Hand-over after the visit to the bending-cell maker. They sell through dealers, who install and service the cells. They want a floor-standing six-axis robot arm, with its own stand and a vacuum gripper, to feed sheet blanks to a press brake. Lifting blanks by hand is slow, and it hurts people.

- Volume: 3,000 a year.
- Payload 165 kg, with its centre up to 250 mm in front of the tool flange and 150 mm off its axis. Dealers also sell the arm with heavier grippers.
- Reach 2,655 mm to the wrist centre. Rack, brake and stacker stand all round the arm, so there can be no dead sector.
- Half a turn, fully loaded and outstretched, within 3.5 s.
- Blanks up to 2.4 m by 0.6 m and 50 kg, often oily. Two sheets stuck together must be noticed before they reach the brake.
- Return to a taught position within ±0.2 mm.
- The arm's foot at least 450 mm above the floor, to work over the brake's table. Floor space 1.4 m square at most.
- Under 2,000 kg with stand and gripper.
- If the arm is taken off its stand for service, it must go back without new teaching.
- Oil mist and scale dust: IP54.
- Tool flange to ISO 9409-1-125-6-M10.
- It plugs into their existing control cabinet, which stands apart: 400 V servo outputs, three of 18 A and three of 10 A, and 90 V for brakes. Air is at 6 bar.
- Build cost: €28,000, without the cabinet.

They machine, cut gears, grind, fold, weld, paint and assemble in house. Regular suppliers cover castings of every kind, forgings, pressings, extrusions, mouldings, composites, heat treatment, electronics and drive parts.

## Design

**What the load does to each joint**

I start from the worst pose. The reach splits into 312 mm from the turning axis to the shoulder, a 1,075 mm lower arm, and a forearm of 1,280 mm set 225 mm above the elbow. With the lower arm 76° forward that gives 312 + 1,075·sin 76° + √(1,280² + 225²) = 2,655 mm.

The flange lies 215 mm beyond the wrist centre, so the load's centre can be 1.79 m from the elbow and 2.83 m from the shoulder. The load alone then puts 165 × 9.81 × 2.83 = 4.6 kN m on J2. I estimate that the links add 4.8.

The cabinet fixes the motors. At 1.67 and 1.2 N m per amp, 18 A gives 30 N m and 10 A gives 12 N m. Two motor sizes, three of each, also suit the cost aim. With a fifth lost in the gearing, 30 N m through 203:1 gives J2 4.85 kN m without end, about half of what the outstretched arm needs.

**Balancing the shoulder**

A counterweight on a 0.6 m lever would need 950 kg to supply 5.6 kN m, and would take the machine past 2,000 kg. I use two nested compression springs in a swinging ductile iron shell behind the shoulder. Together they give 68 N/mm. At full stroke they pull 24 kN on a 231 mm lever, which is 5.6 kN m. They are wound with opposite hands and centred on stepped seats.

The worst pose for J2 is then no longer full reach. It is about 30° forward with the forearm level, where the springs have little lever. There J2 needs 5.0 kN m, or up to about 4.6 if the load's centre is at the flange itself.

| Axis | Needed, N m | Continuous, N m |
|---|---|---|
| J1, half a turn in 3.5 s | 2,900 | 3,800 |
| J2 | 5,000 | 4,850 |
| J3 | 4,200 | 4,450 |
| J4, J5 | 165 × 9.81 × 0.49 = 790 | 1,200 |
| J6 | 165 × 9.81 × 0.15 = 240 | 600 |

J1 turns about 2,800 kg m², of which the load is 165 × 3.14² = 1,630. The link masses behind J1 to J3 are estimates. All six joints get bought cycloidal reducers, whose own bearings carry the links. Only J5 has a ball bearing as well, on the side away from its reducer.

**Keeping the wrist light**

J3 has only 250 N m to spare. Putting the J5 and J6 motors at the wrist would add 2 × 11 kg at 1.28 m, or 280 N m, and would take power cables across two more joints. So all three wrist motors stand on the back of the elbow housing. They drive three concentric shafts through the forearm by 32- and 64-tooth spur gears. Bevel gears take the inner two shafts round the wrist. The price is that the wrist axes are coupled, and the controller has to cancel that.

From the elbow outward the castings are A356-T6, since iron would weigh over two and a half times as much. The forearm tube is 148 mm outside with a 10 mm wall. At its root the load, the wrist and the tube itself give about 2,900 N m over 140,000 mm³, or 21 MPa. The wrist's neck, 100 mm across with a 78 mm bore, sees 2,000 N m / 61,800 mm³ = 32 MPa in hard work. It runs into the J5 disc on a wide blend, where I estimate up to 50 MPa against an endurance of 60. J5's full peak of 3,000 N m goes beyond that, so it must stay a rare event, and the controller has to hold daily work to 2,000 N m.

The base is grey iron. The swivel body and the hollow lower arm are ductile iron. Welded boxes would avoid patterns, but each arm would need many seams, stress relief and the same machining. At 3,000 a year I choose sand castings with cores, milled only where something seats. The small J5 arm and gear cover are gravity die cast.

**Turning all the way round**

A fixed stop has width, so it leaves a dead sector. The J1 stop is therefore a forged lever that the dog swings aside by 50° either way until it lies on a lug of the base. That allows ±185°.

The cables rise through a steel pipe with a 90 mm bore on the J1 axis. Their cores lie loose and greased, without a common jacket. At the ends of travel they twist 185° in 355 mm, or 520° a metre, and the screened data pairs bear about 570. That margin is thin and needs a life test.

**Gears without ground flanks**

Grinding teeth after hardening would cost another operation on eleven gears. Instead they are turned, hobbed slightly thin, case hardened, and ground only in the bore. The J1 mesh has 0.25 mm of backlash at 135 mm radius. Through 35.6:1 that is 0.14 mm at full reach, which uses a third of the ±0.2 mm band if a point is approached from both sides. The reducer's own lost motion, typically up to 1 arc minute, adds 0.77 mm, so taught points need approaching from one side.

**Stand and gripper**

An emergency stop puts about 25 kN m into the foot: J2's peak of 16, the springs' 5.6, and the load on the shoulder, which stands 312 mm ahead of the turning axis. The stand is welded from plate and square and rectangular tube, 530 mm high. Its top is milled to 42 mm after welding, because welding would spoil a seat cut earlier. Eight M20 screws hold the arm, and two 16 mm dowels bring it back to its place.

The gripper is one 80 mm slotted aluminium extrusion, 2,152 mm long, with eight 92 mm cups. A welded frame would carry two rows, but it weighs more, and dealers could not shift its cups without drilling. At 0.6 bar each cup holds about 350 N inside its lip, 2.8 kN in all, against 490 N of blank. A double-sheet probe stands inside one cup, whose vacuum draws the sheet on to it. The other seven have ribs inside, to grip oily sheet. Eight valves on the forearm feed the cups through 8 mm hoses in a corrugated conduit, with a free loop of 2,300 mm to the beam.

**Building and serving it**

The order runs upward: stand, base, cable pipe and J1 reducer, swivel body, lower arm. The balancer is built in a press and pinned on. Elbow, forearm with its shafts, and wrist follow as units, then the valve block, harness, grease and beam. Two jacking bolts hold the springs when the balancer has to come off. Grease plugs serve each gear room. Pairs of 5 mm holes across the joints take a gauge for finding zero, and four D cells keep the encoders' turn counts.

**Check against the brief**

- Payload: met for a long hold, which takes 5,000 / 203 = 24.6 N m of the J2 motor's 30, as the gearing's losses don't load it at rest. To raise the load near 30° forward J2 needs 3% more than its continuous rating, so moves there draw on its short-time peak. Elsewhere met, except that J3 isn't shown: its 6% margin rests on estimated masses, which must first be worked out from the model.
- Reach: met, 2,655 mm. Dead sector: none, ±185°.
- Half a turn: met, 3.0 s at rated torque, on estimated inertia.
- Blanks: met when level. Held upright at a friction of 0.2, eight cups without ribs would carry 560 N against 490, and oil can halve the friction. An upright blank needs a factor of two, or it may slide off on to someone. So the seven cups without the probe are a ribbed kind for oily sheet, rated for a side load of 140 N each, or 980 N in all. That leaves nothing for acceleration, so blanks mustn't travel upright until more cups or a ledge are added. Oily sheet is still to be tested. With a factor of two, a single row also wants the blank's centre within 80 mm of the beam.
- Double sheets, ±0.2 mm, refitting without new teaching, and IP54: to be tested. The probe cup stands 738 mm from the beam's middle, so centred blanks under 1.57 m miss it; for these it must move inward.
- Foot height: met, 530 mm. Floor space: met, 1,220 mm square.
- Mass: not shown. The estimate of 1,785 kg takes 1,090 for the arm, whose pieces must be added up before release. If the total passes 2,000 kg, the stand's 577 kg of plate must be lightened.
- Flange: met. Cabinet: met for the continuous currents and the 90 V brakes. J2's full peak would draw 16,000 / (203 × 0.8 × 1.67) = 59 A for under a second, and whether an 18 A output gives that is to be asked of the cell maker and tested. If not, J2 must accelerate more gently.
- Cost: not costed; prices and shop hours are to be summed against the €28,000. Sand castings, hobbed gears, two motor sizes and a stock-type beam profile serve it.

Some weak spots stay open. The beam reaches back to the elbow, so J5 must tip it away before J4 turns right round, and J6 must turn it across the forearm before J5 runs to its ends. Near J6's ends the conduit bends to an estimated 55 mm radius, so daily work should stay inside them, and full turns of J4 and J6 must not be added. The harness loop at the elbow also bends tightly at the far end of J3. Both loops must be laid longer, or those ranges cut. The mechanical stops bear the drives' peak torque but not a crash at full speed. That is left to the controller's limits and the brakes. So that nobody is struck, those limits must be two-channel and watch speed as well as angle. The cell maker has yet to say whether the cabinet can do this or needs another card. Before release a test at full load and full speed, on the brakes alone, must show how far J1, J2 and J3 run on. At that speed the limits are then set to trip at least as far ahead of the stops.

design.py (build123d, millimetres) builds the pieces and their assembly, and ends with product, the parts list, where each made piece names the folder of its shop programs. Its other words: bodies: what moves as one, the first standing still; joins: how the copies of a body hold; joints: a tree, each at 0 in the pose drawn; stops: copies that meet at the end of a range; loops: pins that close a linkage; couples: gears, screws, belts and cables; followers: pushed along until they touch; springs: their two ends; order: each copy with the way it comes from, and how far; show: about six seconds of the product at work; stands: false if it is held, hung or bolted down; mounted: what a wall, door or bench holds; pushed: stays until it is moved on; yearly: how many are made in a year; spec: the ratings, loads, sizes and flows of such a product; drives: what moves each axis; tools: tool points with their payload; harnesses: wires and cables with their ends, holds and runs, cut to length; tolerances: datums, sizes and fits that matter, by piece. Part 1 of 5:

FILE: design.py
"""Six-axis robot of 165 kg payload and 2655 reach on its riser, with a vacuum beam for tending a press brake."""
import math
from collections import defaultdict, namedtuple
from functools import cache

from build123d import *


# Each link has its own frame: X forward, Y left, Z up, with the lower arm upright and the forearm and flange level.
X, Y, Z = Vector(1, 0, 0), Vector(0, 1, 0), Vector(0, 0, 1)

# A machined feature. out: the way it looks. drill, tap, ream and seat go depth into the metal at each spot;
# face, spot and groove take depth off above it, and track does so along the spots. cored: the hole that is there already.
# sealing: a seat that an O-ring is pushed into.
Cut = namedtuple("Cut", "kind out spots d depth cored sealing", defaults=[0, False])
# Turned: (diameter, length) steps up from z = 0. keys: (key, z). spline: on its splined end, or in its narrowest bore. nose: a taper (rise, length) at the top.
# groove: (diameter, width, distance from the top) for a snap ring.
Turned = namedtuple("Turned", "outer inner keys spline nose groove", defaults=[(), (), None, None, None])
Spline = namedtuple("Spline", "module teeth neck")  # involute, centred on its flanks; neck: the step that the hob runs out into
Gear = namedtuple("Gear", "module teeth start width blank key backlash", defaults=[None, 0.1])  # backlash: of its mesh as hobbed, in modules
Mitre = namedtuple("Mitre", "module teeth face bore hub land back key recess", defaults=[None])  # back: from the apex to the shoulder behind its shim; recess: (diameter, floor) in its front
Reducer = namedtuple("Reducer", "flange thick body back front carrier out bore bolts bolt_r bolt deep ratio")
Motor = namedtuple("Motor", "flange length spigot bolt_r bolt shaft collar reach key cap")
Bent = namedtuple("Bent", "thick legs bends holes")  # an outline for each leg, u from its bend; holes: (leg, u, v, d)
Spring = namedtuple("Spring", "wire outside coils free hand steps")


def ring(axis, centre, radius, angles):
    """Points on a circle; angles count from X (from Y about the X axis)."""
    u, v = (Y, Z) if abs(axis.X) else (X, Z) if abs(axis.Y) else (X, Y)
    return [Vector(centre) + (u * math.cos(math.radians(a)) + v * math.sin(math.radians(a))) * radius for a in angles]


def spaced(count, first=0):
    return [first + 360 * k / count for k in range(count)]


def length(steps):
    return sum(step[1] for step in steps)


def three_groups(count, pitch):
    return [middle + pitch * (k - (count - 1) / 2) for middle in spaced(3, 30) for k in range(count)]


def toward(out, origin=(0, 0, 0), turn=0):
    """A place with its z along out, and its x at the angle turn, counted as in ring()."""
    across = ring(out, (0, 0, 0), 1, [turn])[0] if max(map(abs, out)) > 0.9999 else None
    return Plane(origin=Vector(origin), x_dir=across, z_dir=out).location


def spot(place, *point):
    return (place * Pos(*point)).position


def way(place, direction):
    return spot(place, *direction) - place.position


def above(cut, height, kind, d, depth):
    """Another feature on the same centres, height further out."""
    return Cut(kind, cut.out, [Vector(p) + cut.out * height for p in cut.spots], d, depth)


def clearing(taps, grip, place=Location()):
    """The holes of the piece, grip thick, that is screwed to these threads."""
    return Cut("drill", way(place, taps.out), [spot(place, *(Vector(p) + taps.out * grip)) for p in taps.spots], CLEAR[taps.d], grip + 1)


def from_behind(cut):
    """The same through holes, made from their other end."""
    return cut._replace(out=-cut.out, spots=[Vector(p) - cut.out * (cut.depth - 1) for p in cut.spots])


def facing(dowels):
    """The holes for the same dowels in the piece that lies on top."""
    return dowels._replace(out=-dowels.out, depth=dowels.depth + 1)


def through(dowels, thick):
    """The same, right through that piece, so that both are reamed together once they are screwed up."""
    return dowels._replace(out=-dowels.out, depth=thick + 1)


# ---- Links, ranges and pose
RISER_H, J2_X, J2_Z, LOWER_ARM, J4_Z, FOREARM, FLANGE_X = 530, 312, 670, 1075, 225, 1280, 215
POSE = {"J1": 80, "J2": 28, "J3": 22, "J4": 0, "J5": -84, "J6": 105}
FLANGE_TURN = 115  # at J6's zero the beam stands this far back from the arm's plane, so that the conduit winds up equally at both ends
RANGE = {"J1": (-185, 185), "J2": (-60, 76), "J3": (-79, 233), "J4": (-360, 360), "J5": (-125, 125), "J6": (-360, 360)}
# J3 counts from the lower arm; the controller also keeps the forearm between 132 below level and 180 above it
# The beam reaches back to the elbow. Before J4 turns right round, J5 tips it clear of the dress deck; before J5 runs to its ends, J6 turns it across the forearm.
BEAM_CLEAR = {"J4": {"J5": -20}, "J5": {"J6": FLANGE_TURN - 90}}
SPEED = {"J1": 130, "J2": 115, "J3": 125, "J4": 180, "J5": 180, "J6": 260}

# ---- Fits and standard parts
DRAFT, STOCK, LEAD_IN, SEAL_LEAD_IN = 1.5, 3, 0.5, (2 * math.tan(math.radians(30)), 2)
FORGE_DRAFT, FORGE_STOCK, FORGE_CORNER = 6, 1.5, 4
TIGHT, SNUG, SLIP, RUNNING = 0.02, 0.01, 0.04, 0.08  # on the shaft's diameter; SNUG over is k5, for ball bearings, and SNUG under h5, for needles
IN_ALUMINIUM, THIN_IN_ALUMINIUM = 0.08, 0.05  # press fits that stay tight in a warm casting
PITCH = {3: 0.5, 4: 0.7, 5: 0.8, 6: 1, 8: 1.25, 10: 1.5, 12: 1.75, 16: 2, 20: 2.5, 24: 3}
TAP_DRILL = {3: 2.5, 4: 3.3, 5: 4.2, 6: 5, 8: 6.8, 10: 8.5, 12: 10.2, 16: 14, 20: 17.5, 24: 21}
CLEAR = {3: 3.4, 4: 4.5, 5: 5.5, 6: 6.6, 8: 9, 10: 11, 12: 13.5, 16: 17.5, 20: 24}
SCREW_HEAD = {3: (5.5, 2.5), 4: (7, 3), 5: (8.5, 4), 6: (10, 5), 8: (13, 6), 10: (16, 8), 12: (18, 10), 16: (24, 14), 20: (30, 17)}  # ISO 4762
SCREW_LENGTHS = (6, 8, 10, 12, 16, 20, 25, 30, 35, 40, 45, 50, 55, 60, 65, 70, 80, 90, 100)
WASHERS = {10: (20, 2), 12: (24, 2.5), 20: (37, 3)}  # 300 HV, captive on their screws
HARD_DOWEL = (16, 32)  # ISO 8734
RING_LUG = 1
KEY_5, KEY_6, KEY_LONG = (5, 5, 14), (6, 6, 14), (6, 6, 20)  # DIN 6885 A: width, height, length
KEY_SUNK = 3
BEARINGS = {"6002": (15, 32, 9), "6003": (17, 35, 10), "6204": (20, 47, 14), "6007": (35, 62, 14), "6911": (55, 80, 13)}
NEEDLES = {"HK2016": (20, 26, 16), "HK3512": (35, 42, 12), "NK40/30": (40, 50, 30), "NK40/20": (40, 50, 20)}
NEEDLE_PLAY = 0.03  # over the nominal bore, once pressed in

# ---- Servo motors and their encoders
MAIN_MOTOR = Motor(174, 215, 114.3, 100, 12, 35, 16, 86, (10, 6, 50), 140)
WRIST_MOTOR = Motor(130, 175, 110, 72.5, 8, 24, 20, 69, (8, 6, 40), 108)
MOTOR_FLANGE, MOTOR_SPIGOT, SOCKET_H, SOCKET_DS = 16, 5, 16, {"power": 26, "encoder": 16}
CAP_H, CAP_WALL, CAP_FOOT = 40, 2.5, 4
BOARD_D, BOARD_T, BOARD_POST, BOARD_HOLE, BOARD_PLUG_X = 60, 1.6, 10, 3.2, 20
BOARD_SCREWS = ring(Z, (0, 0, 0), 25, spaced(4, 45))

# ---- Cycloidal reducers: z = 0 is the face that the case is bolted to, and the output looks up
J2_REDUCER = Reducer(385, 30, 330, 55, 97, 290, 105, 57, 16, 179, 12, 26, 203)
J3_REDUCER = Reducer(325, 25, 284, 55, 86, 250, 94, 57, 24, 152, 10, 28, 186)
WRIST_REDUCER = Reducer(222, 25, 182, 20, 45, 160, 51, 76, 12, 101, 8, 22, 70)
J5_REDUCER = WRIST_REDUCER._replace(flange=204, body=172, bolts=16, bolt_r=94, deep=18)  # the same carrier and discs in a slim case
HOLLOW_REDUCERS = (WRIST_REDUCER, J5_REDUCER)
J6_REDUCER = Reducer(186, 23, 150, 7, 49, 130, 53, 22, 8, 84, 8, 21, 50)
PILOT = 12  # the length that centres a J2 or J3 case; behind it the case is relieved
GREASE_R, GREASE_WAY = 54, 12  # six openings through the carrier of a wrist reducer
OUTPUT_TAPS = {
    J2_REDUCER: Cut("tap", Z, ring(Z, Z * J2_REDUCER.out, 112, three_groups(9, 12.5)), 12, 24),
    J3_REDUCER: Cut("tap", Z, ring(Z, Z * J3_REDUCER.out, 103, three_groups(6, 18)) + ring(Z, Z * J3_REDUCER.out, 85, three_groups(3, 18)), 12, 24),
    **{reducer: Cut("tap", Z, ring(Z, Z * reducer.out, 69, spaced(18)), 10, 22) for reducer in HOLLOW_REDUCERS},
    J6_REDUCER: Cut("tap", Z, ring(Z, Z * J6_REDUCER.out, 52, spaced(6, 15 - FLANGE_TURN)), 10, 20)}  # midway between the flange's dowel hole and its threads
MOTOR_BACK = 130  # from the face of the J2 or J3 reducer to its motor's flange
INPUT_GRIP = 20  # of the bolt that draws an input gear on to its motor's shaft
O_RING, FLANGE_RING = 3, 2  # cords: on a reducer's case, squeezed 15%, and under a flange, squeezed 20%
RING_ROOM = (1.35 * FLANGE_RING, 0.8 * FLANGE_RING)


def zero_hole(out, at):
    """One of two holes across a joint. A gauge with two taper pins enters both when the axis stands at zero, and its encoder is mastered there"""
    return Cut("drill", out, [at], 5, 7)


# ---- Riser
RISER_W, RISER_Y, RISER_TOP, FLOOR_W, FLOOR_T = 1020, -70, 42, 1220, 20  # the top is milled flat from 45 plate, after welding
LEG, RAIL_H, TUBE_WALL, LEG_PITCH = 100, 150, 6, 900
LEG_H, RAIL_W, VENT = RISER_H - RISER_TOP - FLOOR_T, 80, 6
ANCHORS = [(x, y, FLOOR_T) for x in (-410, 410) for y in (-560, 560)]

# ---- Base: footprint 771 x 610 with eight M20
FOOT_W, FOOT_T, BASE_TOP, PANEL_X, BOX_HALF = 610, 32, 215, -463, 277
BASE_CONE = [(0, 20), (295, 20), (246, 198, 18), (232, 200), (231, BASE_TOP + STOCK), (0, BASE_TOP + STOCK)]
BASE_ROOM = [(0, -STOCK), (274, -STOCK), (272, 55, 30), (234, 190, 14), (185, 192, 10), (172, 174, 10), (128, 174, 10), (115, 192, 10), (85, 192, 10), (72, 180, 10), (47, 180), (46, BASE_TOP + STOCK), (0, BASE_TOP + STOCK)]
BASE_BOX = [(PANEL_X - 8, -BOX_HALF, 6), (-345, -BOX_HALF, 22), (-345, -150, 20), (-150, -150, 20), (-150, 150, 20), (-345, 150, 20), (-345, BOX_HALF, 22), (PANEL_X - 8, BOX_HALF, 6)]
BOX_ROOM = [(-500, -248), (-362, -248, 12), (-362, -132, 30), (-170, -132), (-170, 132), (-362, 132, 30), (-362, 248, 12), (-500, 248)]
BOX_FLOOR, BOX_ROOF, BOX_TOP = 22, 186, 210
FOOT_HOLES = Cut("drill", Z, [(a * x, b * y, FOOT_T - 2) for x, y in ((268, 205), (205, 268)) for a in (-1, 1) for b in (-1, 1)], CLEAR[20], FOOT_T - 1)
FOOT_DOWELS = Cut("ream", Z, [(side * 155, side * 280, 0) for side in (-1, 1)], HARD_DOWEL[0], HARD_DOWEL[1] / 2)  # in the riser: a refitted arm keeps its taught paths
PANEL_TAPS = Cut("tap", -X, [(PANEL_X, y, z) for y in (-260, -90, 90, 260) for z in (11, 195)], 6, 12)
EYE_TAPS = Cut("tap", Z, [(x, y, FOOT_T - 1) for x in (-262, 262) for y in (-262, 262)], 20, FOOT_T)
LEVER_PIVOT, LEVER_SPIGOT = Vector(-275, 0, BASE_TOP), (36, 15)
LEVER_TAP = Cut("tap", Z, [LEVER_PIVOT - Z * (LEVER_SPIGOT[1] + 1)], 16, 34)
LEVER_L, LEVER_R, LEVER_T, LEVER_BORE, LEVER_SWING = 140, 34, 45, 46, 50
LEVER_LUG, LEVER_LUG_AT = (60, 44), 80
J1_SEAT, J1_CARRIER, J1_CASE, J1_SPIGOT, J1_TOP, J1_BORE, J1_RATIO = BASE_TOP - 4, 390, 470, 410, 305, 160, 35.6
J1_CARRIER_TOP, J1_BOLT_GRIP = 298, 64
CARRIER_TAPS = Cut("tap", Z, ring(Z, Z * J1_SEAT, 150, spaced(12, 15)), 16, 34)
PIPE_D, PIPE_FLANGE = 100, 8
PIPE = Turned([(PIPE_D - SLIP, 34), (136, PIPE_FLANGE), (PIPE_D, 147)], [(90, 189)], nose=(2.75, 10))
PIPE_BUSHING = [(41, -12, 1), (45 + TIGHT, -12), (45 + TIGHT, 0), (49, 0), (49, 6, 2), (41, 6, 5)]
PIPE_TAPS = Cut("tap", Z, ring(Z, Z * J1_SEAT, 60, spaced(4, 45)), 6, 12)
PIPE_SEAL = (100, 125, 12)  # DIN 3760
BASE_BOSS = Cut("tap", Y, [(-50, 262, 168)], 10, 14)
J1_DRAIN = Cut("drill", Z, [(BASE_BOSS.spots[0][0], 165, J1_SEAT)], 8, 44)  # from the reducer to the plug in the boss
BASE_EARTH = Cut("tap", -X, [(-372, y, 60) for y in (190, 220)], 6, 12)
J1_ZEROS = zero_hole(-Y, (0, -232, 207)), zero_hole(-Y, (0, -238, 314))
BASE_CLAMP = Cut("tap", -Z, [(-296, 66, 0)], 6, BOX_FLOOR + 3)  # for a stud, whose nut is reached through the panel's opening
BASE_CUTS = [
    Cut("face", -Z, [(0, 0, 0)], 840, STOCK, 540), Cut("track", -Z, [(-400, y, 0) for y in (-270, 270)], 160, STOCK), BASE_CLAMP, facing(FOOT_DOWELS),
    Cut("face", Z, [Z * BASE_TOP], 466, STOCK, 90), Cut("spot", Z, [LEVER_PIVOT], 80, STOCK), Cut("seat", Z, [LEVER_PIVOT], LEVER_SPIGOT[0], LEVER_SPIGOT[1] + 1),
    *[Cut("track", Z, [LEVER_PIVOT, *ring(Z, LEVER_PIVOT, LEVER_L - 20, [180 + a])], 2 * LEVER_R, LEVER_T if a else STOCK) for a in (0, -LEVER_SWING, LEVER_SWING)],
    Cut("seat", Z, [Z * BASE_TOP], J1_CARRIER, BASE_TOP - J1_SEAT, 90), Cut("seat", Z, [Z * J1_SEAT], PIPE_D, 34, 90),
    above(FOOT_HOLES, 0, "spot", 40, 8), above(EYE_TAPS, 0, "spot", 44, 8), *[from_behind(cut)._replace(depth=FOOT_T + 5) for cut in (FOOT_HOLES, EYE_TAPS)],
    CARRIER_TAPS, PIPE_TAPS, LEVER_TAP, J1_DRAIN]
BASE_HOLES = [BASE_BOSS, above(BASE_BOSS, 0, "drill", 8.5, 98), PANEL_TAPS, BASE_EARTH, J1_ZEROS[0]]
PANEL_T, PANEL_W, PANEL_H = 4, 540, 204
SOCKETS_Y, SOCKET_Z, SOCKET_HOLE, SOCKET_PITCH = (150, 80), 95, (35, 108), 130  # heavy-duty connectors, size 24 B
BATTERY_AT, BATTERY_HOLE, BATTERY_PITCH = (-50, 100), (80, 80), 94
USER_AT, AIR_AT, BULKHEAD = (-215, 60), (-215, 160), 20
PANEL_AT = Plane((PANEL_X, 0, 0), Y, X).location * Pos(0, 0, -PANEL_T)  # x across, y up, z inward
SOCKET_TAPS = Cut("tap", -Z, [(y + a, SOCKET_Z + b * SOCKET_PITCH / 2, 0) for y in SOCKETS_Y for a in (-16, 16) for b in (-1, 1)], 4, 8)
BATTERY_TAPS = Cut("tap", -Z, ring(Z, (*BATTERY_AT, 0), BATTERY_PITCH / math.sqrt(2), spaced(4, 45)), 4, 8)
PANEL_EARTH = Cut("tap", Z, [(215, 130, PANEL_T)], 6, 9)
LID_TAP = Cut("tap", -Z, [(0, 0, -4)], 4, 10)
CELLS = ring(Z, (0, 0, -4), 26, spaced(4, 45))
D_CELL = (34, 61.5)  # IEC R20

# ---- J1 stop: a lever that the dog swings aside until it lies on a lug of the base, so that J1 passes 180 degrees each way
# At J1 and J3 a sleeve cushions the first 4 mm, a third of its wall; then the post's steel head takes the load.
# The posts bear 150 kN, where the drives' peak torques give 26 and 60. In a harder crash the dog's tongue bends, from 90 kN, and the dog is renewed.
# These stops are no safeguard at full speed: there the controller's two-channel axis limits and the brakes stop the arm.
STOP_D, STOP_SHANK, STOP_HEAD = 40, 38, (56, 6)
STOP_SLEEVE = (STOP_D - 0.1, 64, 24)  # polyurethane, tight on its post
LEVER = [(x, 0, LEVER_R + 4) for x in (0, -LEVER_L)]  # as forged; both flanks are then milled flat, to lie on the lugs
LEVER_CUTS = [*[Cut("track", out, [(x, 0, z) for x in (LEVER_R, -LEVER_L - LEVER_R)], 80, FORGE_STOCK) for out, z in ((-Z, 0), (Z, LEVER_T))],
              *[Cut("seat", Z, [(x, 0, LEVER_T)], d, LEVER_T + 0.5) for x, d in ((0, LEVER_BORE), (-LEVER_L, STOP_SHANK))],
              *[Cut("track", out, [out * LEVER_R + Vector(x, 0, LEVER_T / 2) for x in (10, -LEVER_L - 10)], 80, 4) for out in (Y, -Y)]]
LEVER_BUSH = Turned([(LEVER_SPIGOT[0] - SLIP, LEVER_SPIGOT[1]), (LEVER_BORE - 0.3, LEVER_T + 1), (60, 8)], [(CLEAR[16], LEVER_SPIGOT[1] + LEVER_T - 7), (26, 16)])
STOP_POST = Turned([(STOP_SHANK + TIGHT * 3, LEVER_T), (STOP_D, STOP_SLEEVE[2]), STOP_HEAD])
DOG_BLOCK = [(243, -40, 6), (288, -40, 6), (308, 105, 6), (262, 190, 6), (200, 150, 6), (243, 70, 60)]
DOG_TONGUE = [(250, -38), (300, -38, 30), (345, -28, 30), (430, -28, 10), (430, 28, 10), (345, 28, 30), (300, 52), (250, 52)]
DOG_Z, DOG_TONGUE_T = 272, 18

# ---- Swivel body
TABLE_Z, TABLE_PARTING, TABLE_FLOOR, TABLE_TOP, TABLE_LEFT, TABLE_RIGHT = 326, 350, 362, 396, 405, -300
TABLE = [(-285, TABLE_RIGHT - STOCK, 20), (150, TABLE_RIGHT - STOCK, 30), (262, -70, 200), (366, 130, 40), (362, 215, 40), (285, 293, 60), (247, TABLE_LEFT + STOCK, 20), (-285, TABLE_LEFT + STOCK, 20)]
TABLE_WELL = [(-260, -262, 30), (140, -262, 30), (238, -60, 200), (338, 135, 30), (335, 205, 30), (260, 280, 60), (230, 366, 20), (-260, 366, 30)]
TABLE_RELIEFS = [[(-255, 110), (-130, 222), (-12, 252), (-12, 355), (-255, 355)], [(12, 252), (130, 222), (175, 195), (270, 215), (215, 355), (12, 355)]]
J2_FACE = 45
J2_AT = toward(Y, (J2_X, J2_FACE, J2_Z))
J2_DRUM = [(0, STOCK), (197, STOCK, 2), (198, -42, 25), (140, -122, 20), (0, -122)]
J2_DRUM_ROOM = [(0, STOCK + 1), (162, STOCK + 1), (161, -58, 3), (150, -62, 10), (122, -98, 15), (54, -98), (54, -140), (0, -140)]
PEDESTAL = [(350, 99, 232, -132), (430, 104, 278, -88), (510, 108, 372, -62), (590, 122, 420, -54), (670, 178, 420, -48)]  # z, from x, to x, from y
PEDESTAL_POCKET = [(128, 380), (215, 380), (270, 462), (200, 500), (136, 540)]
TRUNNION_X, TRUNNION_Z, BALANCER_Y, EAR_GAP, EAR_T, EAR_R = -335, 625, 195, 174, 38, 66
LEFT_EAR = [(-240, 360, 12), (-30, 360, 12), (-62, 425, 20), (-20, 620, -175), (TRUNNION_X, TRUNNION_Z, EAR_R), (-410, 390, -156)]
RIGHT_WALL = [LEFT_EAR[0], (190, 360, 12), (200, 730, 50), *LEFT_EAR[-2:]]
WALL_WINDOW = [(-150, 330), (84, 330), (100, 665, 110), (-205, 615, 90)]
J1_MOTOR_AT = toward(-Z, (0, -165, 402))
STOP_ANGLE, STOP_R, STOP_HALF, STOP_Y, OVERRUN = 30, 237, 20, 68, 2  # the lower arm's lug, from upright; degrees past the range
HORN_LEAN = math.radians(OVERRUN - STOP_ANGLE - RANGE["J2"][0])
BUFFER, STOP_HORN = (56, 40, 28), [(-60, 0, 4), (31, 0, 3), (31 + 26 * math.tan(HORN_LEAN), -26, 4), (-66, -72, 4), (-85, -58, 4)]  # the upper horn's tip is level, to stand on for machining
BUFFER_TAPS = Cut("tap", Z, [(x, 0, 0) for x in (-14, 14)], 6, 12)
BUFFER_SEATS = [Pos(J2_X, STOP_Y, J2_Z) * Rot(0, STOP_ANGLE + end + side * OVERRUN - 90, 0) * Rot(90 - 90 * side, 0, 0) * Pos(STOP_R, 0, -STOP_HALF - BUFFER[2])
                for end, side in zip(RANGE["J2"], (-1, 1))]
PIN_D, PIN_SHOULDER, PIN_HEAD, PIN_HEAD_T = 40, 56, 94, 10
TRUNNION_FACE, TRUNNION_SEAT, TRUNNION_WASHER, PIN_SEAL = 169, 167.5, (40.2, 66, 2.5), (40, 50, 4)
# The shoulders of the two pins locate the balancer, with 0.2 of float a side, clear of the cast ears
TRUNNION_PIN = Turned([(PIN_D - SNUG, 26), (PIN_SHOULDER - SNUG, EAR_GAP + EAR_T - TRUNNION_SEAT - TRUNNION_WASHER[2] - 0.2), (PIN_HEAD, PIN_HEAD_T)])
PIN_GRIP = 4
PIN_TAPS = Cut("tap", Z, ring(Z, (0, 0, 0), 35, spaced(4, 45)), 6, 12)
EAR_FACES = [toward(Y * side, (TRUNNION_X, BALANCER_Y + side * (EAR_GAP + EAR_T), TRUNNION_Z)) for side in (1, -1)]
EAR_PADS = [(90, 44, (-145, 440)), (30, 72, (-243, 484))]
EAR_TAPS = Cut("tap", Y, [(x + side * dx, BALANCER_Y + EAR_GAP + EAR_T - 2, z + side * dz) for (_, _, (x, z)), (dx, dz) in zip(EAR_PADS, ((28, 0), (0, 18))) for side in (-1, 1)], 8, 14)
PEDESTAL_TAPS = Cut("tap", Y, [(258, J2_FACE, z) for z in (410, 442)], 8, 14)
J2_ZEROS = zero_hole(X, (J2_X + 198, 30, J2_Z)), zero_hole(X, (190, 108, 0))
POCKET, POCKET_WALL, POCKET_PLATE, POCKET_SLOT = (140, 80, 145), 5, 10, (70, 36)
POCKET_TAPS = Cut("tap", Z, [(x, 0, 0) for x in (-40, 40)], 12, 24)
POCKET_SEATS = [toward(Y * side, (x, y, 356)) for side, y in ((1, TABLE_LEFT), (-1, TABLE_RIGHT)) for x in (55, -200)]
CASE_TAPS = Cut("tap", Z, ring(Z, Z * J1_TOP, 220, [*range(45, 151, 15), 210, 222, 234, 306, 316]), 12, 22)
CASE_GRIP = TABLE_FLOOR - J1_TOP - 4
HOOD_TAPS = Cut("tap", Y, [(x, TABLE_LEFT, 422) for x in (6, 50)], 8, 14)
TRUNK_TAP = Cut("tap", Z, [(62, 146, 418)], 6, 14)
TRUNK_TURN, TRUNK_BOSS = -10, (95, 39)
TABLE_DRAINS = Cut("drill", Z, [(x, y, TABLE_FLOOR) for x, y in ((-235, -235), (-235, 335), (300, 190), (158, -195))], 12, TABLE_FLOOR - TABLE_Z + 6)  # outside the J1 reducer
BRANCH_TAP = Cut("tap", Z, [(155, 117, TABLE_FLOOR)], 6, 14)
BRACKET_TAPS = Cut("tap", Z, [(126, y, TABLE_FLOOR) for y in (-206, -230)], 6, 12)
# A cover, set on a bead of sealant, roofs the cable pipe; the trunk clamp and its boss close its mouth
PIPE_COVER = [(-57, -57, 56), (57, -57, 56), (57, 50, 30), (88.5, 112, 30), (88.5, 164, 8), (-16.5, 164, 8), (-16.5, 85, 30), (-57, 22, 30)]
PIPE_COVER_H, PIPE_COVER_WALL, SHUT_OFF = 105.5, 3, 3.5
PIPE_COVER_MOUTH = Plane(Y * 149, z_dir=-Y.rotate(Axis.X, SHUT_OFF))
PIPE_COVER_AT, PIPE_COVER_FEET = Pos(0, 0, TABLE_FLOOR) * Rot(0, 0, TRUNK_TURN), [(-49, -49, 225), (57, -40, 325), (-26, 130, 180)]  # x, y, way; their threads stand clear of the pipe seal's seat
PIPE_COVER_TAPS = Cut("tap", Z, [(x, y, 0) for x, y, _ in PIPE_COVER_FEET], 6, 11)
GEAR_ROOM, GEAR_ROOM_TOP = [(0, 0, 186), (0, -165, 37)], 343


def moved(cut, place):
    return cut._replace(out=way(place, cut.out), spots=[spot(place, *p) for p in cut.spots])


def motor_taps(motor):
    return Cut("tap", -Z, ring(Z, (0, 0, 0), motor.bolt_r, spaced(4, 45)), motor.bolt, motor.bolt * 2)


def case_taps(reducer):
    return Cut("tap", Z, ring(Z, (0, 0, 0), reducer.bolt_r, spaced(reducer.bolts, 180 / reducer.bolts)), reducer.bolt, reducer.deep)


def sealed(seat):
    """A spigot's seat with room for an O-ring at its mouth"""
    width, depth = RING_ROOM
    floors = [Vector(p) - seat.out * depth for p in seat.spots]
    return [Cut("spot", seat.out, floors, seat.d + 2 * width, depth, seat.cored and seat.d - 40), seat._replace(spots=floors, depth=seat.depth - depth)]


def grease_ways(taps, wall, face=20):
    """Plugged holes into a gear room."""
    return [above(taps, 0, "spot", face, STOCK), taps, above(taps, 0, "drill", 5, wall)]


DRUM_VENT = Cut("tap", -Z, [(-108, 0, -121)], 10, 12)
J1_GREASE = Cut("tap", Z, [(x, y, TABLE_FLOOR - 1) for x, y in ((-135, -60), (-60, 140))], 10, 12)


def drum_cuts(reducer, place):
    """The seat of a J2 or J3 reducer, and behind it that of its motor."""
    pad = [(x, y, -MOTOR_BACK) for x, y in ((-61, -61), (61, -61), (61, 61), (-61, 61), (-61, -61))]
    return [moved(cut, place) for cut in (
        Cut("spot", Z, [(0, 0, 0)], reducer.flange + 13, STOCK, reducer.body - 8), Cut("spot", Z, [-Z * (reducer.back + 1)], reducer.body - 1, reducer.back + 1, reducer.body - 41),
        Cut("seat", Z, [(0, 0, 0)], reducer.body, PILOT + 1, reducer.body - 10, True), case_taps(reducer),
        Cut("track", -Z, pad, 80, STOCK), *sealed(Cut("seat", -Z, [-Z * MOTOR_BACK], MAIN_MOTOR.spigot, MOTOR_SPIGOT + 1, 104)), above(motor_taps(MAIN_MOTOR), MOTOR_BACK, "tap", 12, 24), *grease_ways(DRUM_VENT, 30))]


SWIVEL_CUTS = [
    Cut("face", -Z, [Z * J1_TOP], 480, STOCK, 360), Cut("seat", -Z, [Z * J1_TOP], J1_SPIGOT, 9, 360, True), from_behind(clearing(CASE_TAPS, CASE_GRIP)),
    above(TRUNK_TAP, 0, "face", 104, STOCK), Cut("face", Z, [J1_MOTOR_AT.position], 240, STOCK), Cut("seat", Z, [J1_MOTOR_AT.position], 70, 60), *sealed(Cut("seat", Z, [J1_MOTOR_AT.position], MAIN_MOTOR.spigot, MOTOR_SPIGOT + 1)),
    *grease_ways(J1_GREASE, 20), moved(motor_taps(MAIN_MOTOR), J1_MOTOR_AT), above(CASE_TAPS, CASE_GRIP, "spot", 20, 6), TRUNK_TAP,
    Cut("seat", -Z, [Z * GEAR_ROOM_TOP], PIPE_D + 6, 20, 96), Cut("seat", -Z, [Z * GEAR_ROOM_TOP], PIPE_SEAL[1], PIPE_SEAL[2], PIPE_D + 6), *drum_cuts(J2_REDUCER, J2_AT),
    *[moved(cut, face) for face in EAR_FACES for cut in (Cut("face", Z, [(0, 0, 0)], 120, STOCK), Cut("seat", Z, [(0, 0, 0)], PIN_SHOULDER, EAR_T + 1), PIN_TAPS)],
    Cut("track", Y, [(-280, TABLE_LEFT, 360), (240, TABLE_LEFT, 360)], 80, 5), Cut("track", Y, [(-5, TABLE_LEFT, 410), (60, TABLE_LEFT, 410)], 80, 5),
    Cut("track", -Y, [(-280, TABLE_RIGHT, 360), (150, TABLE_RIGHT, 360)], 80, 5), *[moved(POCKET_TAPS, seat) for seat in POCKET_SEATS], HOOD_TAPS, EAR_TAPS,
    *[moved(BUFFER_TAPS, seat) for seat in BUFFER_SEATS]]
DOG_TAPS = Cut("tap", -Z, [(x, y, TABLE_Z - 2) for x, y in ((270, 5), (280, 90), (250, 150))], 12, 22)
DOG_DOWELS = Cut("ream", -Z, [(x, y, TABLE_Z - 2) for x, y in ((266, -22), (268, 120))], HARD_DOWEL[0], HARD_DOWEL[1] / 2)
SWIVEL_CUTS += [Cut("track", -Z, [(283, -22, TABLE_Z - 2), (280, 90, TABLE_Z - 2), (250, 150, TABLE_Z - 2)], 80, STOCK), DOG_TAPS, DOG_DOWELS]
SWIVEL_HOLES = [PEDESTAL_TAPS, J1_ZEROS[1], J2_ZEROS[0], TABLE_DRAINS, BRANCH_TAP, BRACKET_TAPS, moved(PIPE_COVER_TAPS, PIPE_COVER_AT)]
DOG_GRIP = TABLE_Z - 2 - DOG_Z - 12
DOG_CUTS = [Cut("face", Z, [(255, 75, TABLE_Z - 2)], 250, STOCK), above(DOG_TAPS, DOG_GRIP, "spot", 20, 12), from_behind(clearing(DOG_TAPS, DOG_GRIP)), through(DOG_DOWELS, TABLE_Z - 2 - DOG_Z)]
J1_PINION = Gear(2.5, 24, 0, 25, Turned([(65, 25), (50, 46)], [(MAIN_MOTOR.shaft, 71)]), MAIN_MOTOR.key)
CENTRE_GEAR, CENTRE_GEAR_Z = Gear(2.5, 108, 0, 22, Turned([(275, 22)], [(114, 22)])), 316
CENTRE_TAPS, CENTRE_GRIP = Cut("tap", Z, ring(Z, (0, 0, 0), 69, spaced(6)), 8, 16), 13

# ---- Lower arm: a hollow casting, seen from the side as arcs (x, z, radius) and from the front as corners (y, z, radius)
ARM_PARTING, ARM_WALL, J3_FACE = 197, 11, 146
ARM_SIDE = [(0, 0, 192), (-600, 680, 798), (0, LOWER_ARM, 161), (-370, 700, -300), (-420, 385, -350)]
ARM_FRONT = [(91, -250), (215, -250), (215, 130, 400), (272, 430, 800), (295, 900, 800), (295, 1300), (185, 1300), (185, 845, 200), (152, 570, 600), (91, 260, 200)]
ARM_ROOM_FRONT = [(102, 110, 10), (204, 110, 10), (207, 150, 100), (261, 430, 790), (283, 895, 200), (283, 965, 10), (196, 965, 10), (196, 845, 100), (163, 570, 600), (102, 260, 200)]
CHANNEL, CHANNEL_X = [(250, 290), (320, 290), (320, 900), (296, 900), (250, 700, 300)], (20, 102)
CORE_HOLES = [(50, 280, 1), (60, 340, -1), (50, 770, -1)]  # x, z, side
CORE_HOLE_D, HOLE_COVER = 56, (62, 1)
HUB_FLOORS, HUB_DISHES = {J2_REDUCER: 185, J3_REDUCER: 275}, {J2_REDUCER: 127, J3_REDUCER: 118}
ARM_HUBS = {J2_REDUCER: toward(Y, Y * J2_FACE), J3_REDUCER: toward(Y, (0, J3_FACE, LOWER_ARM))}
OUTPUT_TURN, HUB_SEAT = Rot(0, 0, 60), 6
LUG_X, LUG_Z, LUG_GAP, LUG_T = -229, -33, 26, 27
LUG = [(LUG_X, LUG_Z, 54), (-118, -120, 22), (-110, 130, 22), (-285, 144, -130)]
ROD_PIN = Turned([(PIN_D - SNUG, 2 * (LUG_GAP + LUG_T) - 1), (PIN_HEAD, PIN_HEAD_T)])
LUG_FACE = toward(Y, (LUG_X, BALANCER_Y + LUG_GAP + LUG_T, LUG_Z))
PLATE_TAPS = Cut("tap", Y, [(x, 288, z) for x in (-3, 125) for z in (460, 662)], 6, 12)
STRAP_TAPS = Cut("tap", Z, [(x, y, 0) for x in (-54, 54) for y in (-15, 15)], 6, 12)
STRAP_SEATS = [toward(Y, (-42, 244, 200), -15), toward(Y, (64, 299, 876), 180)]
SPARE_TAPS = Cut("tap", Y, [(-55, 299, 876), (-35, 294, 762), (148, 299, 876), (158, 294, 762), (133, 256, 302), (133, 239, 189)], 10, 16)
GREASE_TAPS = Cut("tap", Y, [(-4, 188, 68), (25, 278, LOWER_ARM + 42)], 10, 14)
J3_STOP_R = 200
J2_LUG_AT = Rot(0, STOP_ANGLE, 0) * toward(-Y, (0, ARM_FRONT[0][0], STOP_R))
J2_LUG, J2_LUG_FILLET, J2_LUG_BOSS = (2 * STOP_HALF + 1, 54, 40), 5, (124, 150, 36)  # the lug stands on a boss inside, which ties it to the hub and the front wall: 215 MPa at the drive's peak
J3_STOP_SEAT = toward(-Y, (0, 181, LOWER_ARM - J3_STOP_R))
J3_STOP = Turned([(STOP_SHANK + TIGHT * 3, 34), (STOP_D, STOP_SLEEVE[2]), STOP_HEAD])
ARM_EARTH = Cut("tap", Y, [(86, CHANNEL[0][0], 360)], 6, 14)
J3_ZEROS = zero_hole(-X, (-161, 206, LOWER_ARM)), zero_hole(-X, (-166, 131, 0))
ARM_HOLES = [ARM_EARTH, J2_ZEROS[1], J3_ZEROS[0]]


def hub_cuts(reducer):
    """Where a hub of the lower arm is bolted to its reducer's output. The ring round the seat is cut with it, 2 clear of the case's face and 4 of its rim."""
    place, taps = ARM_HUBS[reducer] * OUTPUT_TURN, OUTPUT_TAPS[reducer]
    grip = HUB_FLOORS[reducer] - place.position.Y - reducer.out
    reach = [2 * math.hypot(p.X, p.Y) for p in taps.spots]
    return [moved(Cut("spot", -Z, [Z * (reducer.out - HUB_SEAT)], reducer.body + 8, STOCK, 90), place), moved(Cut("seat", -Z, [Z * (reducer.out - HUB_SEAT)], reducer.carrier, HUB_SEAT, 90), place),
            moved(Cut("spot", Z, [Z * (reducer.out + grip)], round(max(reach)) + 24, STOCK, round(min(reach)) - 34), place), clearing(taps, grip, place)]


ARM_CUTS = [
    *hub_cuts(J2_REDUCER), *hub_cuts(J3_REDUCER),
    *[moved(cut, LUG_FACE) for cut in (Cut("spot", Z, [(0, 0, 0)], PIN_HEAD + 2, STOCK), Cut("seat", Z, [(0, 0, 0)], PIN_D, 2 * (LUG_GAP + LUG_T) + 1), PIN_TAPS)],
    *[cut for taps in (PLATE_TAPS, SPARE_TAPS, *[moved(STRAP_TAPS, seat) for seat in STRAP_SEATS]) for cut in (above(taps, 0, "spot", 40, STOCK), taps)], above(GREASE_TAPS, 0, "spot", 24, STOCK), GREASE_TAPS,
    above(GREASE_TAPS, 0, "drill", 5, 44), *[moved(cut, J3_STOP_SEAT) for cut in (Cut("spot", Z, [(0, 0, 0)], 76, STOCK), Cut("seat", Z, [(0, 0, 0)], STOP_SHANK, J3_STOP.outer[0][1] + 1))]]

# ---- Balancer: X runs from the trunnions to the rod's eye
SHELL_R, SHELL_BORE, SHELL_FRONT, SHELL_REAR, COVER_T = 150, 274, 294, -250, 28
SHELL = [(0, SHELL_REAR - 6), (62, SHELL_REAR - 3), (66, SHELL_REAR + 5, 3), (125, SHELL_REAR + 9, 30), (SHELL_R, -195, 40), (SHELL_R, SHELL_FRONT), (0, SHELL_FRONT)]
SHELL_ROOM = [(0, -303), (32, -300), (32, -222), (116, -220, 20), (137, -185, 30), (137, 270), (134, 280), (134, 370), (0, 378)]
COLLAR = [(0, 0, 156), (82, 135, 26), (-82, 135, 26), (0, 0, 156), (-82, -135, 26), (82, -135, 26)]
COLLAR_X = 175
COVER_TAPS = Cut("tap", X, [(SHELL_FRONT, y, z) for y, z, r in COLLAR if r < 100], 16, 32)
END_CAP_TAPS = Cut("tap", -X, ring(X, X * SHELL_REAR, 48, spaced(2)), 6, 12)
JACKING_TAPS = Cut("tap", -X, ring(X, X * SHELL_REAR, 48, spaced(2, 90)), 16, 32)  # under the cap: two bolts hold the disc while the balancer is unpinned
END_CAP_D, END_CAP_T, TRUNNION_FLOOR = 120, 3, 143
SHELL_FEET, SHELL_FEET_Z = [(140, y) for y in (-100, 100)], -142
SHELL_RIB, SHELL_RIB_T = [(20, 126, 10), (165, 126, 10), (165, 148, 10), (20, 170, 10)], 44  # runs forward from each trunnion boss, and dies into the shell
SHELL_CUTS = [
    Cut("face", X, [X * SHELL_FRONT], 370, 8, 260), Cut("seat", X, [X * SHELL_FRONT], SHELL_BORE, 10, 264), COVER_TAPS, Cut("face", -X, [X * SHELL_REAR], 130, 6, 50), END_CAP_TAPS, JACKING_TAPS,
    *[cut for out in (Y, -Y) for cut in (Cut("face", out, [out * TRUNNION_FACE], 104, 5), Cut("spot", out, [out * TRUNNION_SEAT], TRUNNION_WASHER[1] + 0.4, TRUNNION_FACE - TRUNNION_SEAT),
                                         Cut("seat", out, [out * TRUNNION_SEAT], PIN_SEAL[1] - TIGHT, TRUNNION_SEAT - TRUNNION_FLOOR))]]
ROD_D, ROD_THREAD, GUIDE_D, GUIDE_FLANGE = 50, 24, 70, 10
GUIDE_TAPS = Cut("tap", X, ring(X, X * (SHELL_FRONT + COVER_T), 45, spaced(6)), 8, 16)
# Wire, outside, active coils, free length, hand, and the steps by which each of its seats stands in; shot peened and set solid once
SPRINGS = {"outer": Spring(24, 262, 6, 625, "right", 0), "inner": Spring(19, 204, 7.5, 580, "left", 1)}  # together 68 N a mm and 5.6 kN m at full stroke, which leaves the J2 drive 4.6 kN m at most in any pose
# Cover and disc have the same two steps: each centres a spring by its bore, and the first is the inner spring's seat
SPRING_SEAT, SPRING_STEP, SPRING_PILOTS = SHELL_FRONT - 6, 10, [spring.outside - 2 * spring.wire - 2 for spring in SPRINGS.values()]
COVER_CUTS = [
    *[Cut("spigot", -X, [X * (SPRING_SEAT - k * SPRING_STEP)], d, SPRING_STEP, SPRING_PILOTS[k]) for k, d in ((1, 226), (0, 290))], Cut("spigot", -X, [X * SHELL_FRONT], 376, 10, SHELL_BORE - RUNNING),
    Cut("spot", X, [X * (SHELL_FRONT + COVER_T)], 112, STOCK, 56), Cut("seat", X, [X * (SHELL_FRONT + COVER_T)], GUIDE_D, COVER_T + 5, 58),
    GUIDE_TAPS, above(COVER_TAPS, COVER_T, "spot", 28, STOCK), clearing(COVER_TAPS, COVER_T),
    Cut("tap", X, ring(X, X * (SHELL_FRONT + COVER_T + 2), 140, spaced(2, 90)), 8, 14)]
LINER, WIPER = (ROD_D, 60, 100), (ROD_D, 60, 7)
GUIDE = Turned([(108, GUIDE_FLANGE), (GUIDE_D - SLIP, 120)], [(LINER[1] - TIGHT, 121), (ROD_D + 2, 9)])
EYE_R, EYE_SHANK, EYE_T = 42, 66, 40
EYE = [(0, 0, EYE_R + 1), (6 - EYE_SHANK, 21, 9), (6 - EYE_SHANK, -21, 9)]
EYE_CUTS = [*[Cut("face", out, [(-12, 0, z)], 130, FORGE_STOCK) for out, z in ((-Z, 0), (Z, EYE_T))], Cut("seat", Z, [Z * EYE_T], PIN_SEAL[1] - TIGHT, EYE_T + 0.5),
            Cut("face", -X, [(-EYE_SHANK, 0, EYE_T / 2)], 80, STOCK), Cut("tap", -X, [(-EYE_SHANK, 0, EYE_T / 2)], ROD_THREAD, 50)]
ROD_L, ROD_NECK, DISC_T = 518, (38, 30), 22  # the neck passes between the cheeks of the fork when the arm leans right forward
ROD = Turned([(ROD_THREAD, 28), (19.5, 7), ROD_NECK, (ROD_D - RUNNING, ROD_L - ROD_NECK[1]), (30 - SLIP, DISC_T - 1), (19.5, 7), (ROD_THREAD, 20)])
DISC = Turned([*[(d, SPRING_STEP) for d in SPRING_PILOTS[::-1]], (258, DISC_T)], [(60, 2 * SPRING_STEP), (30, DISC_T)])
DISC_PARTING = 31
DISC_FORGING = [(0, 16), (24, 16, 5), (27, -2, 4), (84, -2, 3), (85.2, 8, 3), (108, 8, 3), (109.2, 18, 3), (131, 18, 3), (132.5, DISC_PARTING), (131, 44, 3), (0, 44)]  # r, z

# ---- Elbow housing
J3_AT = toward(Y, Y * J3_FACE)
J3_DRUM = [(0, STOCK), (165, STOCK, 2), (167, -42, 25), (128, -122, 20), (0, -122)]
J3_DRUM_ROOM = [(0, STOCK + 1), (139, STOCK + 1), (138, -58, 3), (130, -62, 8), (112, -98, 15), (54, -98), (54, -140), (0, -140)]
MOTOR_X, ROOT_X, GEARBOX_HALF, GEARBOX_WALL, ROOT_R, ROOT_SPIGOT, GEAR_CENTRES = 140, 270, 136, 16, 135, 200, 96
WRIST_MOTORS = dict(zip(("J4", "J5", "J6"), ring(X, (MOTOR_X, 0, J4_Z), GEAR_CENTRES, (45, 135, 225))))
NOSE_X = 306
# The gearbox is a barrel between the motor plate and the forearm's flange, with a bulge round each pinion and a boss behind each screw
MOTOR_PLATE_X, GEAR_ROOM_X, PINION_ROOM = 168, 228, 80
GEARBOX = [(0, 150), (130, 150), (114, 226, 60), (114, 246, 6), (ROOT_R, 250, 5), (ROOT_R, ROOT_X + 4), (0, ROOT_X + 4)]
PINION_BULGE = [(0, 150), (62, 150), (50, 241, 22), (0, 241)]
ROOT_BOSS = [(0, 224), (13, 224, 10), (15, 256), (0, 256)]
# On the left a cheek with two recesses ties the gearbox to the drum, and runs on beside the J4 motor as its guard
ELBOW_CHEEK, ELBOW_CHEEK_Y = [(36, 126), (96, 278, 10), (204, 282, 30), (246, 246, 24), (236, 180, 60), (140, 80)], (84, 147)
CHEEK_RECESSES = [([(156, 256, 10), (156, 192, 10), (196, 192, 12), (218, 238, 12)], 24), ([(86, 183, 10), (80, 156, 8), (128, 120, 10), (172, 150, 10), (166, 183, 10)], 26)]  # outline, depth
MOTOR_BAY = [(-20, J4_Z - 5), (GEARBOX_HALF + 1, J4_Z - 5, 10), (GEARBOX_HALF + 1, 400), (-20, 400)]
NOSE = [(100, -60), (118, -121, 12), (215, -138, 30), (NOSE_X + 4, -54, 16), (NOSE_X + 4, -2, 16), (249, 0, 24), (232, 150, 20), (138, 150), (138, 96, 14), (100, 60)]
NOSE_WELL = [(152, -106, 14), (210, -116, 16), (272, -52, 16), (262, -22, 14), (172, -18, 14)]
NECK_WELL, NECK_RECESS = [(172, 2, 10), (226, 2, 10), (216, 92, 10), (146, 92, 10)], [(172, 104, 9), (224, 104, 9), (219, 152, 9)]
NOSE_Y, ELBOW_WEB = (22, 125), [(20, 120), (90, 60), (150, 96), (150, 222), (110, 215, 20)]
J3_LUG = [(NOSE_Y[1] - 6, 74, 126, 30), (148, 50, 84, 16), (178, 40, 84, 14)]  # y, width, length, corner
ROOT_TAPS = Cut("tap", X, ring(X, (ROOT_X, 0, J4_Z), 119, spaced(10)), 12, 29)
TRAY_TAPS = Cut("tap", X, [(NOSE_X, y, -28) for y in (45, 100)], 6, 12)
ELBOW_SPARE_TAPS, ELBOW_HOOD_TAPS = (Cut("tap", Y, [(x, ELBOW_CHEEK_Y[1], z) for x, z in pair], 6, 12) for pair in (((78, 201), (68, 174)), ((229, 240), (226, 220))))
MOTOR_CLAMP_TAP = Cut("tap", -Y, [(165, -GEARBOX_HALF - 4, J4_Z)], 6, 14)
GEARBOX_GREASE = Cut("tap", -Y, [(194, -130, J4_Z + z) for z in (-70, 70)], 10, 12)
J3_LUG_ANGLE = 90 - sum(RANGE["J3"]) / 2
ELBOW_CUTS = [
    *drum_cuts(J3_REDUCER, J3_AT), ELBOW_SPARE_TAPS, ELBOW_HOOD_TAPS, above(MOTOR_CLAMP_TAP, 0, "spot", 50, STOCK), MOTOR_CLAMP_TAP,
    Cut("face", X, [(ROOT_X, 0, J4_Z)], 2 * ROOT_R + 4, 8, 180), *sealed(Cut("seat", X, [(ROOT_X, 0, J4_Z)], ROOT_SPIGOT, 9, 190)), ROOT_TAPS, *grease_ways(GEARBOX_GREASE, 28, 30),
    Cut("track", X, [(NOSE_X, y, -28) for y in NOSE_Y], 63, 5), TRAY_TAPS,
    Cut("seat", X, [(MOTOR_X + GEARBOX_WALL, 0, J4_Z)], BEARINGS["6003"][1], BEARINGS["6003"][2]), Cut("spot", X, [(MOTOR_X + GEARBOX_WALL - BEARINGS["6003"][2] - 1, 0, J4_Z)], 24, 1),
    Cut("track", -X, [(MOTOR_X, y, J4_Z + z) for y, z in ((94, 110), (-110, 110), (-110, -110), (-36, -110), (-36, 70), (-36, 36), (94, 36), (94, 110))], 80, 8),
    Cut("track", -X, [(MOTOR_X, y, J4_Z + z) for y, z in ((121.5, 140), (121.5, 13), (80, 13))], 30, 8),
    *sealed(Cut("seat", -X, list(WRIST_MOTORS.values()), WRIST_MOTOR.spigot, MOTOR_SPIGOT + 1)), Cut("seat", -X, [p + X * (MOTOR_SPIGOT + 1) for p in WRIST_MOTORS.values()], 72, 14),
    *[moved(motor_taps(WRIST_MOTOR)._replace(depth=GEARBOX_WALL + 4), toward(X, at)) for at in WRIST_MOTORS.values()]]
GEAR_PLANES = {"J6": 160, "J5": 178, "J4": 196}
PINION_BORE = [(WRIST_MOTOR.shaft, 50)]
END_PINION = Gear(2, 32, 0, 14, Turned([(68, 14), (40, 36)], PINION_BORE), WRIST_MOTOR.key)  # J6, and turned round J4
MID_PINION = Gear(2, 32, 18, 14, Turned([(40, 18), (68, 14), (40, 18)], PINION_BORE), WRIST_MOTOR.key)
J4_WHEEL = Gear(2, 64, 0, 14, Turned([(132, 14), (76, 16)], [(54, 30)]), KEY_6)

J5_WHEEL = Gear(2, 64, 0, 14, Turned([(132, 14), (50, 3)], [(34, 17)]), KEY_6)
J6_WHEEL = Gear(2, 64, 3, 14, Turned([(36, 3), (132, 14)], [(20, 17)]), KEY_6)
END_WASHERS = {MAIN_MOTOR: (44, 4), WRIST_MOTOR: (32, 4)}

# ---- Forearm: X as in the elbow housing, on the J4 line
J4_FACE, TUBE_R, ROOT_T = 995, 74, 22
FOREARM_SKIN = [(0, ROOT_X - 10), (103, ROOT_X - 10), (104, ROOT_X - 2, 3), (ROOT_R, ROOT_X - 2), (ROOT_R, ROOT_X + ROOT_T + 2, 4), (103, ROOT_X + ROOT_T + 8, 5), (TUBE_R, 375, 150),
                (TUBE_R, 935, 60), (100, 962, 10), (111, 966, 5), (111, J4_FACE + 2), (0, J4_FACE + 2)]
FOREARM_ROOM = [(0, 197), (36, 200), (36, 285), (84, 287, 6), (TUBE_R - 10, 370, 150), (TUBE_R - 10, 940, 60), (88, 970), (88, 1060), (0, 1066)]
PAD_Z = 84
VALVE_TAPS = Cut("tap", Z, [(x, 20, PAD_Z) for x in (520, 660, 800)], 8, 14)
BRACE_TAP = Cut("tap", Z, [(462, 20, PAD_Z)], 8, 14)
KEEPER_TAPS = Cut("tap", -X, ring(X, X * (ROOT_X - 8), 51, spaced(2)), 8, 14)  # for two washers that keep the bearing in
FOREARM_ENDS = [
    [Cut("face", -X, [X * (ROOT_X - 8)], 212, 6, 70), Cut("spigot", -X, [X * ROOT_X], 2 * ROOT_R + 2, 8, ROOT_SPIGOT - SLIP),
     Cut("seat", -X, [X * (ROOT_X - 8)], BEARINGS["6911"][1] - TIGHT, BEARINGS["6911"][2], 70), Cut("back", -X, [X * (ROOT_X + ROOT_T)], 2 * ROOT_R + 2, 9, 212)],
    [Cut("face", X, [X * J4_FACE], 226, 6, 174), Cut("seat", X, [X * J4_FACE], WRIST_REDUCER.body, WRIST_REDUCER.back + 1, 174, True)]]
FOREARM_CUTS = [
    from_behind(clearing(ROOT_TAPS, ROOT_T, Pos(0, 0, -J4_Z))), KEEPER_TAPS, moved(case_taps(WRIST_REDUCER), toward(X, X * J4_FACE)),
    *[cut for taps in (VALVE_TAPS, BRACE_TAP) for cut in (above(taps, 0, "spot", 40, STOCK), taps)]]
J4_ZEROS = zero_hole(Z, (982, 0, 111)), zero_hole(Z, (-222, 0, 92))
# Where a shaft slides into the next it has a spline. Wheels are pressed on, and their small keys only back the press up.
J4_SPLINE, J5_SPLINE, J6_SPLINE = Spline(1, 52, (49, 15)), Spline(0.8, 41, (30, 11)), Spline(0.8, 21, (14, 10))
SPLINE_DEPTH = 0.75  # modules that a hub's teeth reach inside the pitch circle


def splined_end(spline, run):
    """A shaft's last two steps, toward its tip."""
    return [spline.neck, (round(spline.module * (spline.teeth + 2), 1), run)]


def splined_bore(spline, run):
    return round(spline.module * (spline.teeth - 2 * SPLINE_DEPTH), 1), run


J4_TUBE = Turned([(54 + TIGHT * 2, 30), (55 + SNUG, 49), (58, 675), *splined_end(J4_SPLINE, 20)], [(42 - TIGHT, 13), (40, 776)], [(KEY_LONG, 15)], J4_SPLINE)
CIRCLIP, CIRCLIP_GROOVE = (52, 62, 2), 2.15  # DIN 471 55 x 2, behind the tube's bearing: it carries the tube when the forearm points down
J4_TUBE = J4_TUBE._replace(groove=(CIRCLIP[0], CIRCLIP_GROOVE, length(J4_TUBE.outer[2:]) + BEARINGS["6911"][2]))
J5_TUBE = Turned([(34 + TIGHT * 2, 17), (35 - SNUG, 17), (38, 774), *splined_end(J5_SPLINE, 16)], [(24, 818), (26 - TIGHT, 17)], [(KEY_6, 8.5)], J5_SPLINE)
J6_SHAFT = Turned([(17 + SNUG, 11), (20 + TIGHT, 17), (22, 819), (20 - SNUG, 22), *splined_end(J6_SPLINE, 15)], (), [(KEY_6, 19.5)], J6_SPLINE)
THRUST_WASHER = (22.1, 38, 3.5)  # floats between the J5 and J6 wheels
J5_SLEEVE, J5_SLEEVE_X = Turned([(43, 115.6)], [splined_bore(J5_SPLINE, 115.6)], (), J5_SPLINE), 986.2  # floats between the tube's shoulder and the pinion's bearing
J6_SLEEVE, J6_SLEEVE_X = Turned([(29, 51)], [splined_bore(J6_SPLINE, 40), (19, 11)], (), J6_SPLINE), 1024  # comes off with the wrist, and slides on the long shaft
THRUST_BEARING = (20 + NEEDLE_PLAY, 35, 4)  # takes the tooth thrust of the J6 pinion, which always points to the rear
PINION_WASHER = (20.1, 30, 1.9)  # keeps that pinion from sliding forward at rest

# ---- Wrist body: its origin is the wrist centre
WRIST_REAR, WRIST_BOLT_X, DISC_Y, BARREL_Y, NECK_R = J4_FACE + WRIST_REDUCER.out - FOREARM, -195, -64, 62, 50
# The neck swells toward the J5 disc and runs into it on a wide blend: under 50 MPa at 2000 N m, where the casting endures 60
NECK = [(0, WRIST_REAR - 6), (92, WRIST_REAR - 6), (92, WRIST_BOLT_X + 2, 4), (57, WRIST_BOLT_X + 9, 3), (NECK_R, -150, 80), (57, -87, 40), (NECK_R, -59, 30), (NECK_R, 40, 45), (0, 40)]
DISC_R, DISC_BACK, DISC_STOCK, BARREL_R, NECK_BLEND = 104, -41, 6, 54, 18
J5_DISC = [(0, -130), (DISC_R, -130), (DISC_R, DISC_BACK, 16), (0, DISC_BACK + 8)]
BARREL = [(0, DISC_BACK - 5), (BARREL_R, DISC_BACK - 5), (BARREL_R, BARREL_Y + 2), (0, BARREL_Y + 2)]
NECK_ROOM = [(0, -293), (35, -290), (35, -190), (39, -180), (39, 0), (0, 0)]
BARREL_ROOM = [(0, -113), (40, -110), (40, 32), (37, 36), (37, 103), (0, 106)]
PIVOT_SEAL, PIVOT_BEARING_Y = (55, 80, 8), 40.5  # DIN 3760, outboard of the bearing
J4_AT = toward(X, X * (J4_FACE - FOREARM))
J5_AT = toward(Y, Y * (DISC_Y - J5_REDUCER.out))
J5_TAPS, J5_GRIP = OUTPUT_TAPS[WRIST_REDUCER]._replace(spots=[p for p in OUTPUT_TAPS[WRIST_REDUCER].spots if p.X > -30]), 18
J5_RING = 155  # an O-ring on the carrier's face, which has no screws under the neck
J5_RING_GROOVE = Cut("groove", -Y, [Y * (DISC_Y + RING_ROOM[1])], J5_RING + 2 * FLANGE_RING, RING_ROOM[1], J5_RING + 2 * (FLANGE_RING - RING_ROOM[0]))
CARTRIDGE = Turned([(92 - 0.2, 6), (76 + IN_ALUMINIUM, 48), (74, 100)], [(62, 70), (56, 70), (62 - TIGHT, 14)])
# Grease goes in at a plug in the flange's rim, through the J4 reducer's carrier, and out at the plug opposite
J4_GREASE_ANGLES = (30, 210, 330)
J4_GREASE = [Cut("tap", out, [X * (WRIST_REAR + 20) + out * NECK[1][0]], 10, 12) for out in ring(X, (0, 0, 0), 1, J4_GREASE_ANGLES)]
BEVEL_GREASE = Cut("tap", Z, [(0, 32, BARREL_R)], 10, 19)  # inlet: past the bevel gears and through the J5 reducer to the plugs in the J5 arm
WRIST_CUTS = [
    Cut("face", -X, [X * (WRIST_REAR - 4)], 2 * NECK[1][0] + 4, 6, 60), Cut("seat", -X, [X * (WRIST_REAR - 4)], WRIST_REDUCER.carrier, 4, 68), Cut("seat", -X, [X * WRIST_REAR], 92, 6, 68),
    Cut("seat", -X, [X * (WRIST_REAR + 6)], 76, 48, 68), from_behind(clearing(OUTPUT_TAPS[WRIST_REDUCER], WRIST_BOLT_X - WRIST_REAR, J4_AT))._replace(depth=48), Cut("back", -X, [X * WRIST_BOLT_X], 2 * NECK[1][0] + 2, 10, 117),
    Cut("face", -Y, [Y * (DISC_Y - 4)], 2 * DISC_R + 4, 6, 70), Cut("seat", -Y, [Y * (DISC_Y - 4)], WRIST_REDUCER.carrier, 4, 78), J5_RING_GROOVE, from_behind(clearing(J5_TAPS, J5_GRIP, J5_AT)),
    Cut("face", Y, [Y * BARREL_Y], 112, 5), Cut("seat", Y, [Y * BARREL_Y], PIVOT_SEAL[1] - TIGHT, BARREL_Y - PIVOT_BEARING_Y, 72), moved(above(J5_TAPS, J5_GRIP, "spot", 22, 12), J5_AT),
    Cut("drill", -X, ring(X, X * WRIST_REAR, GREASE_R, J4_GREASE_ANGLES), 5, 22), Cut("spot", -Y, [Y * (DISC_Y + 2)], 2 * GREASE_R + GREASE_WAY, 2, 76)]
J5_ZEROS = zero_hole(Z, (0, -58, DISC_R)), zero_hole(Z, (0, -128, J5_REDUCER.flange / 2))
WRIST_HOLES = [*J4_GREASE, *[above(tap, 0, "drill", 5, NECK[1][0] - GREASE_R - 1) for tap in J4_GREASE], BEVEL_GREASE, J4_ZEROS[1], J5_ZEROS[0]]
# At J6's peak the small pairs carry 37.5 N m, with 1270 MPa on their flanks and 300 at their roots
LARGE_TOE = 27.5  # from the apex to the large gears' front face, which the J6 wheel passes on its way in
LARGE_MITRE, SMALL_MITRE = Mitre(2.5, 28, 12, 34, 52, 43, 80, KEY_LONG, (40, 45)), Mitre(2.5, 20, 12, 16, 34, 30, 37, KEY_5)
SMALL_SEAT = (SMALL_MITRE.bore + TIGHT * 1.5, 18)
SMALL_TIP = SMALL_MITRE.back - SMALL_SEAT[1]  # from the apex to the shaft's end
# A large mitre gear is pressed and keyed on the full wall behind the needle bearing, where the press holds 270 N m of the 54 needed; over that bearing it is only guided
LARGE_SEAT = [(LARGE_MITRE.bore + TIGHT * 2.5, 22), (LARGE_MITRE.bore - SNUG, 17)]
SNAP_RING, SNAP_GROOVE = (32.4, 37, 1.5), (32.4, 1.6, 2.2)  # keeps that gear from the apex
SHIM = 0.5  # nominal; the one behind each mitre gear is picked at assembly to set its mesh
J5_PINION_SHAFT = Turned([*splined_end(J5_SPLINE, 14)[::-1], (35 + SNUG, 14), (40, 70), (35 + SNUG, 14), *LARGE_SEAT], [(26 - TIGHT, 17), (22, 128), (26 - TIGHT, 17)],
                         [(KEY_LONG, 134)], J5_SPLINE, groove=SNAP_GROOVE)
J6_PINION_SHAFT = Turned([*splined_end(J6_SPLINE, 14)[::-1], (19 + TIGHT * 2, 10), (20 - SNUG, 168), SMALL_SEAT], (), [(KEY_5, 211)], J6_SPLINE)
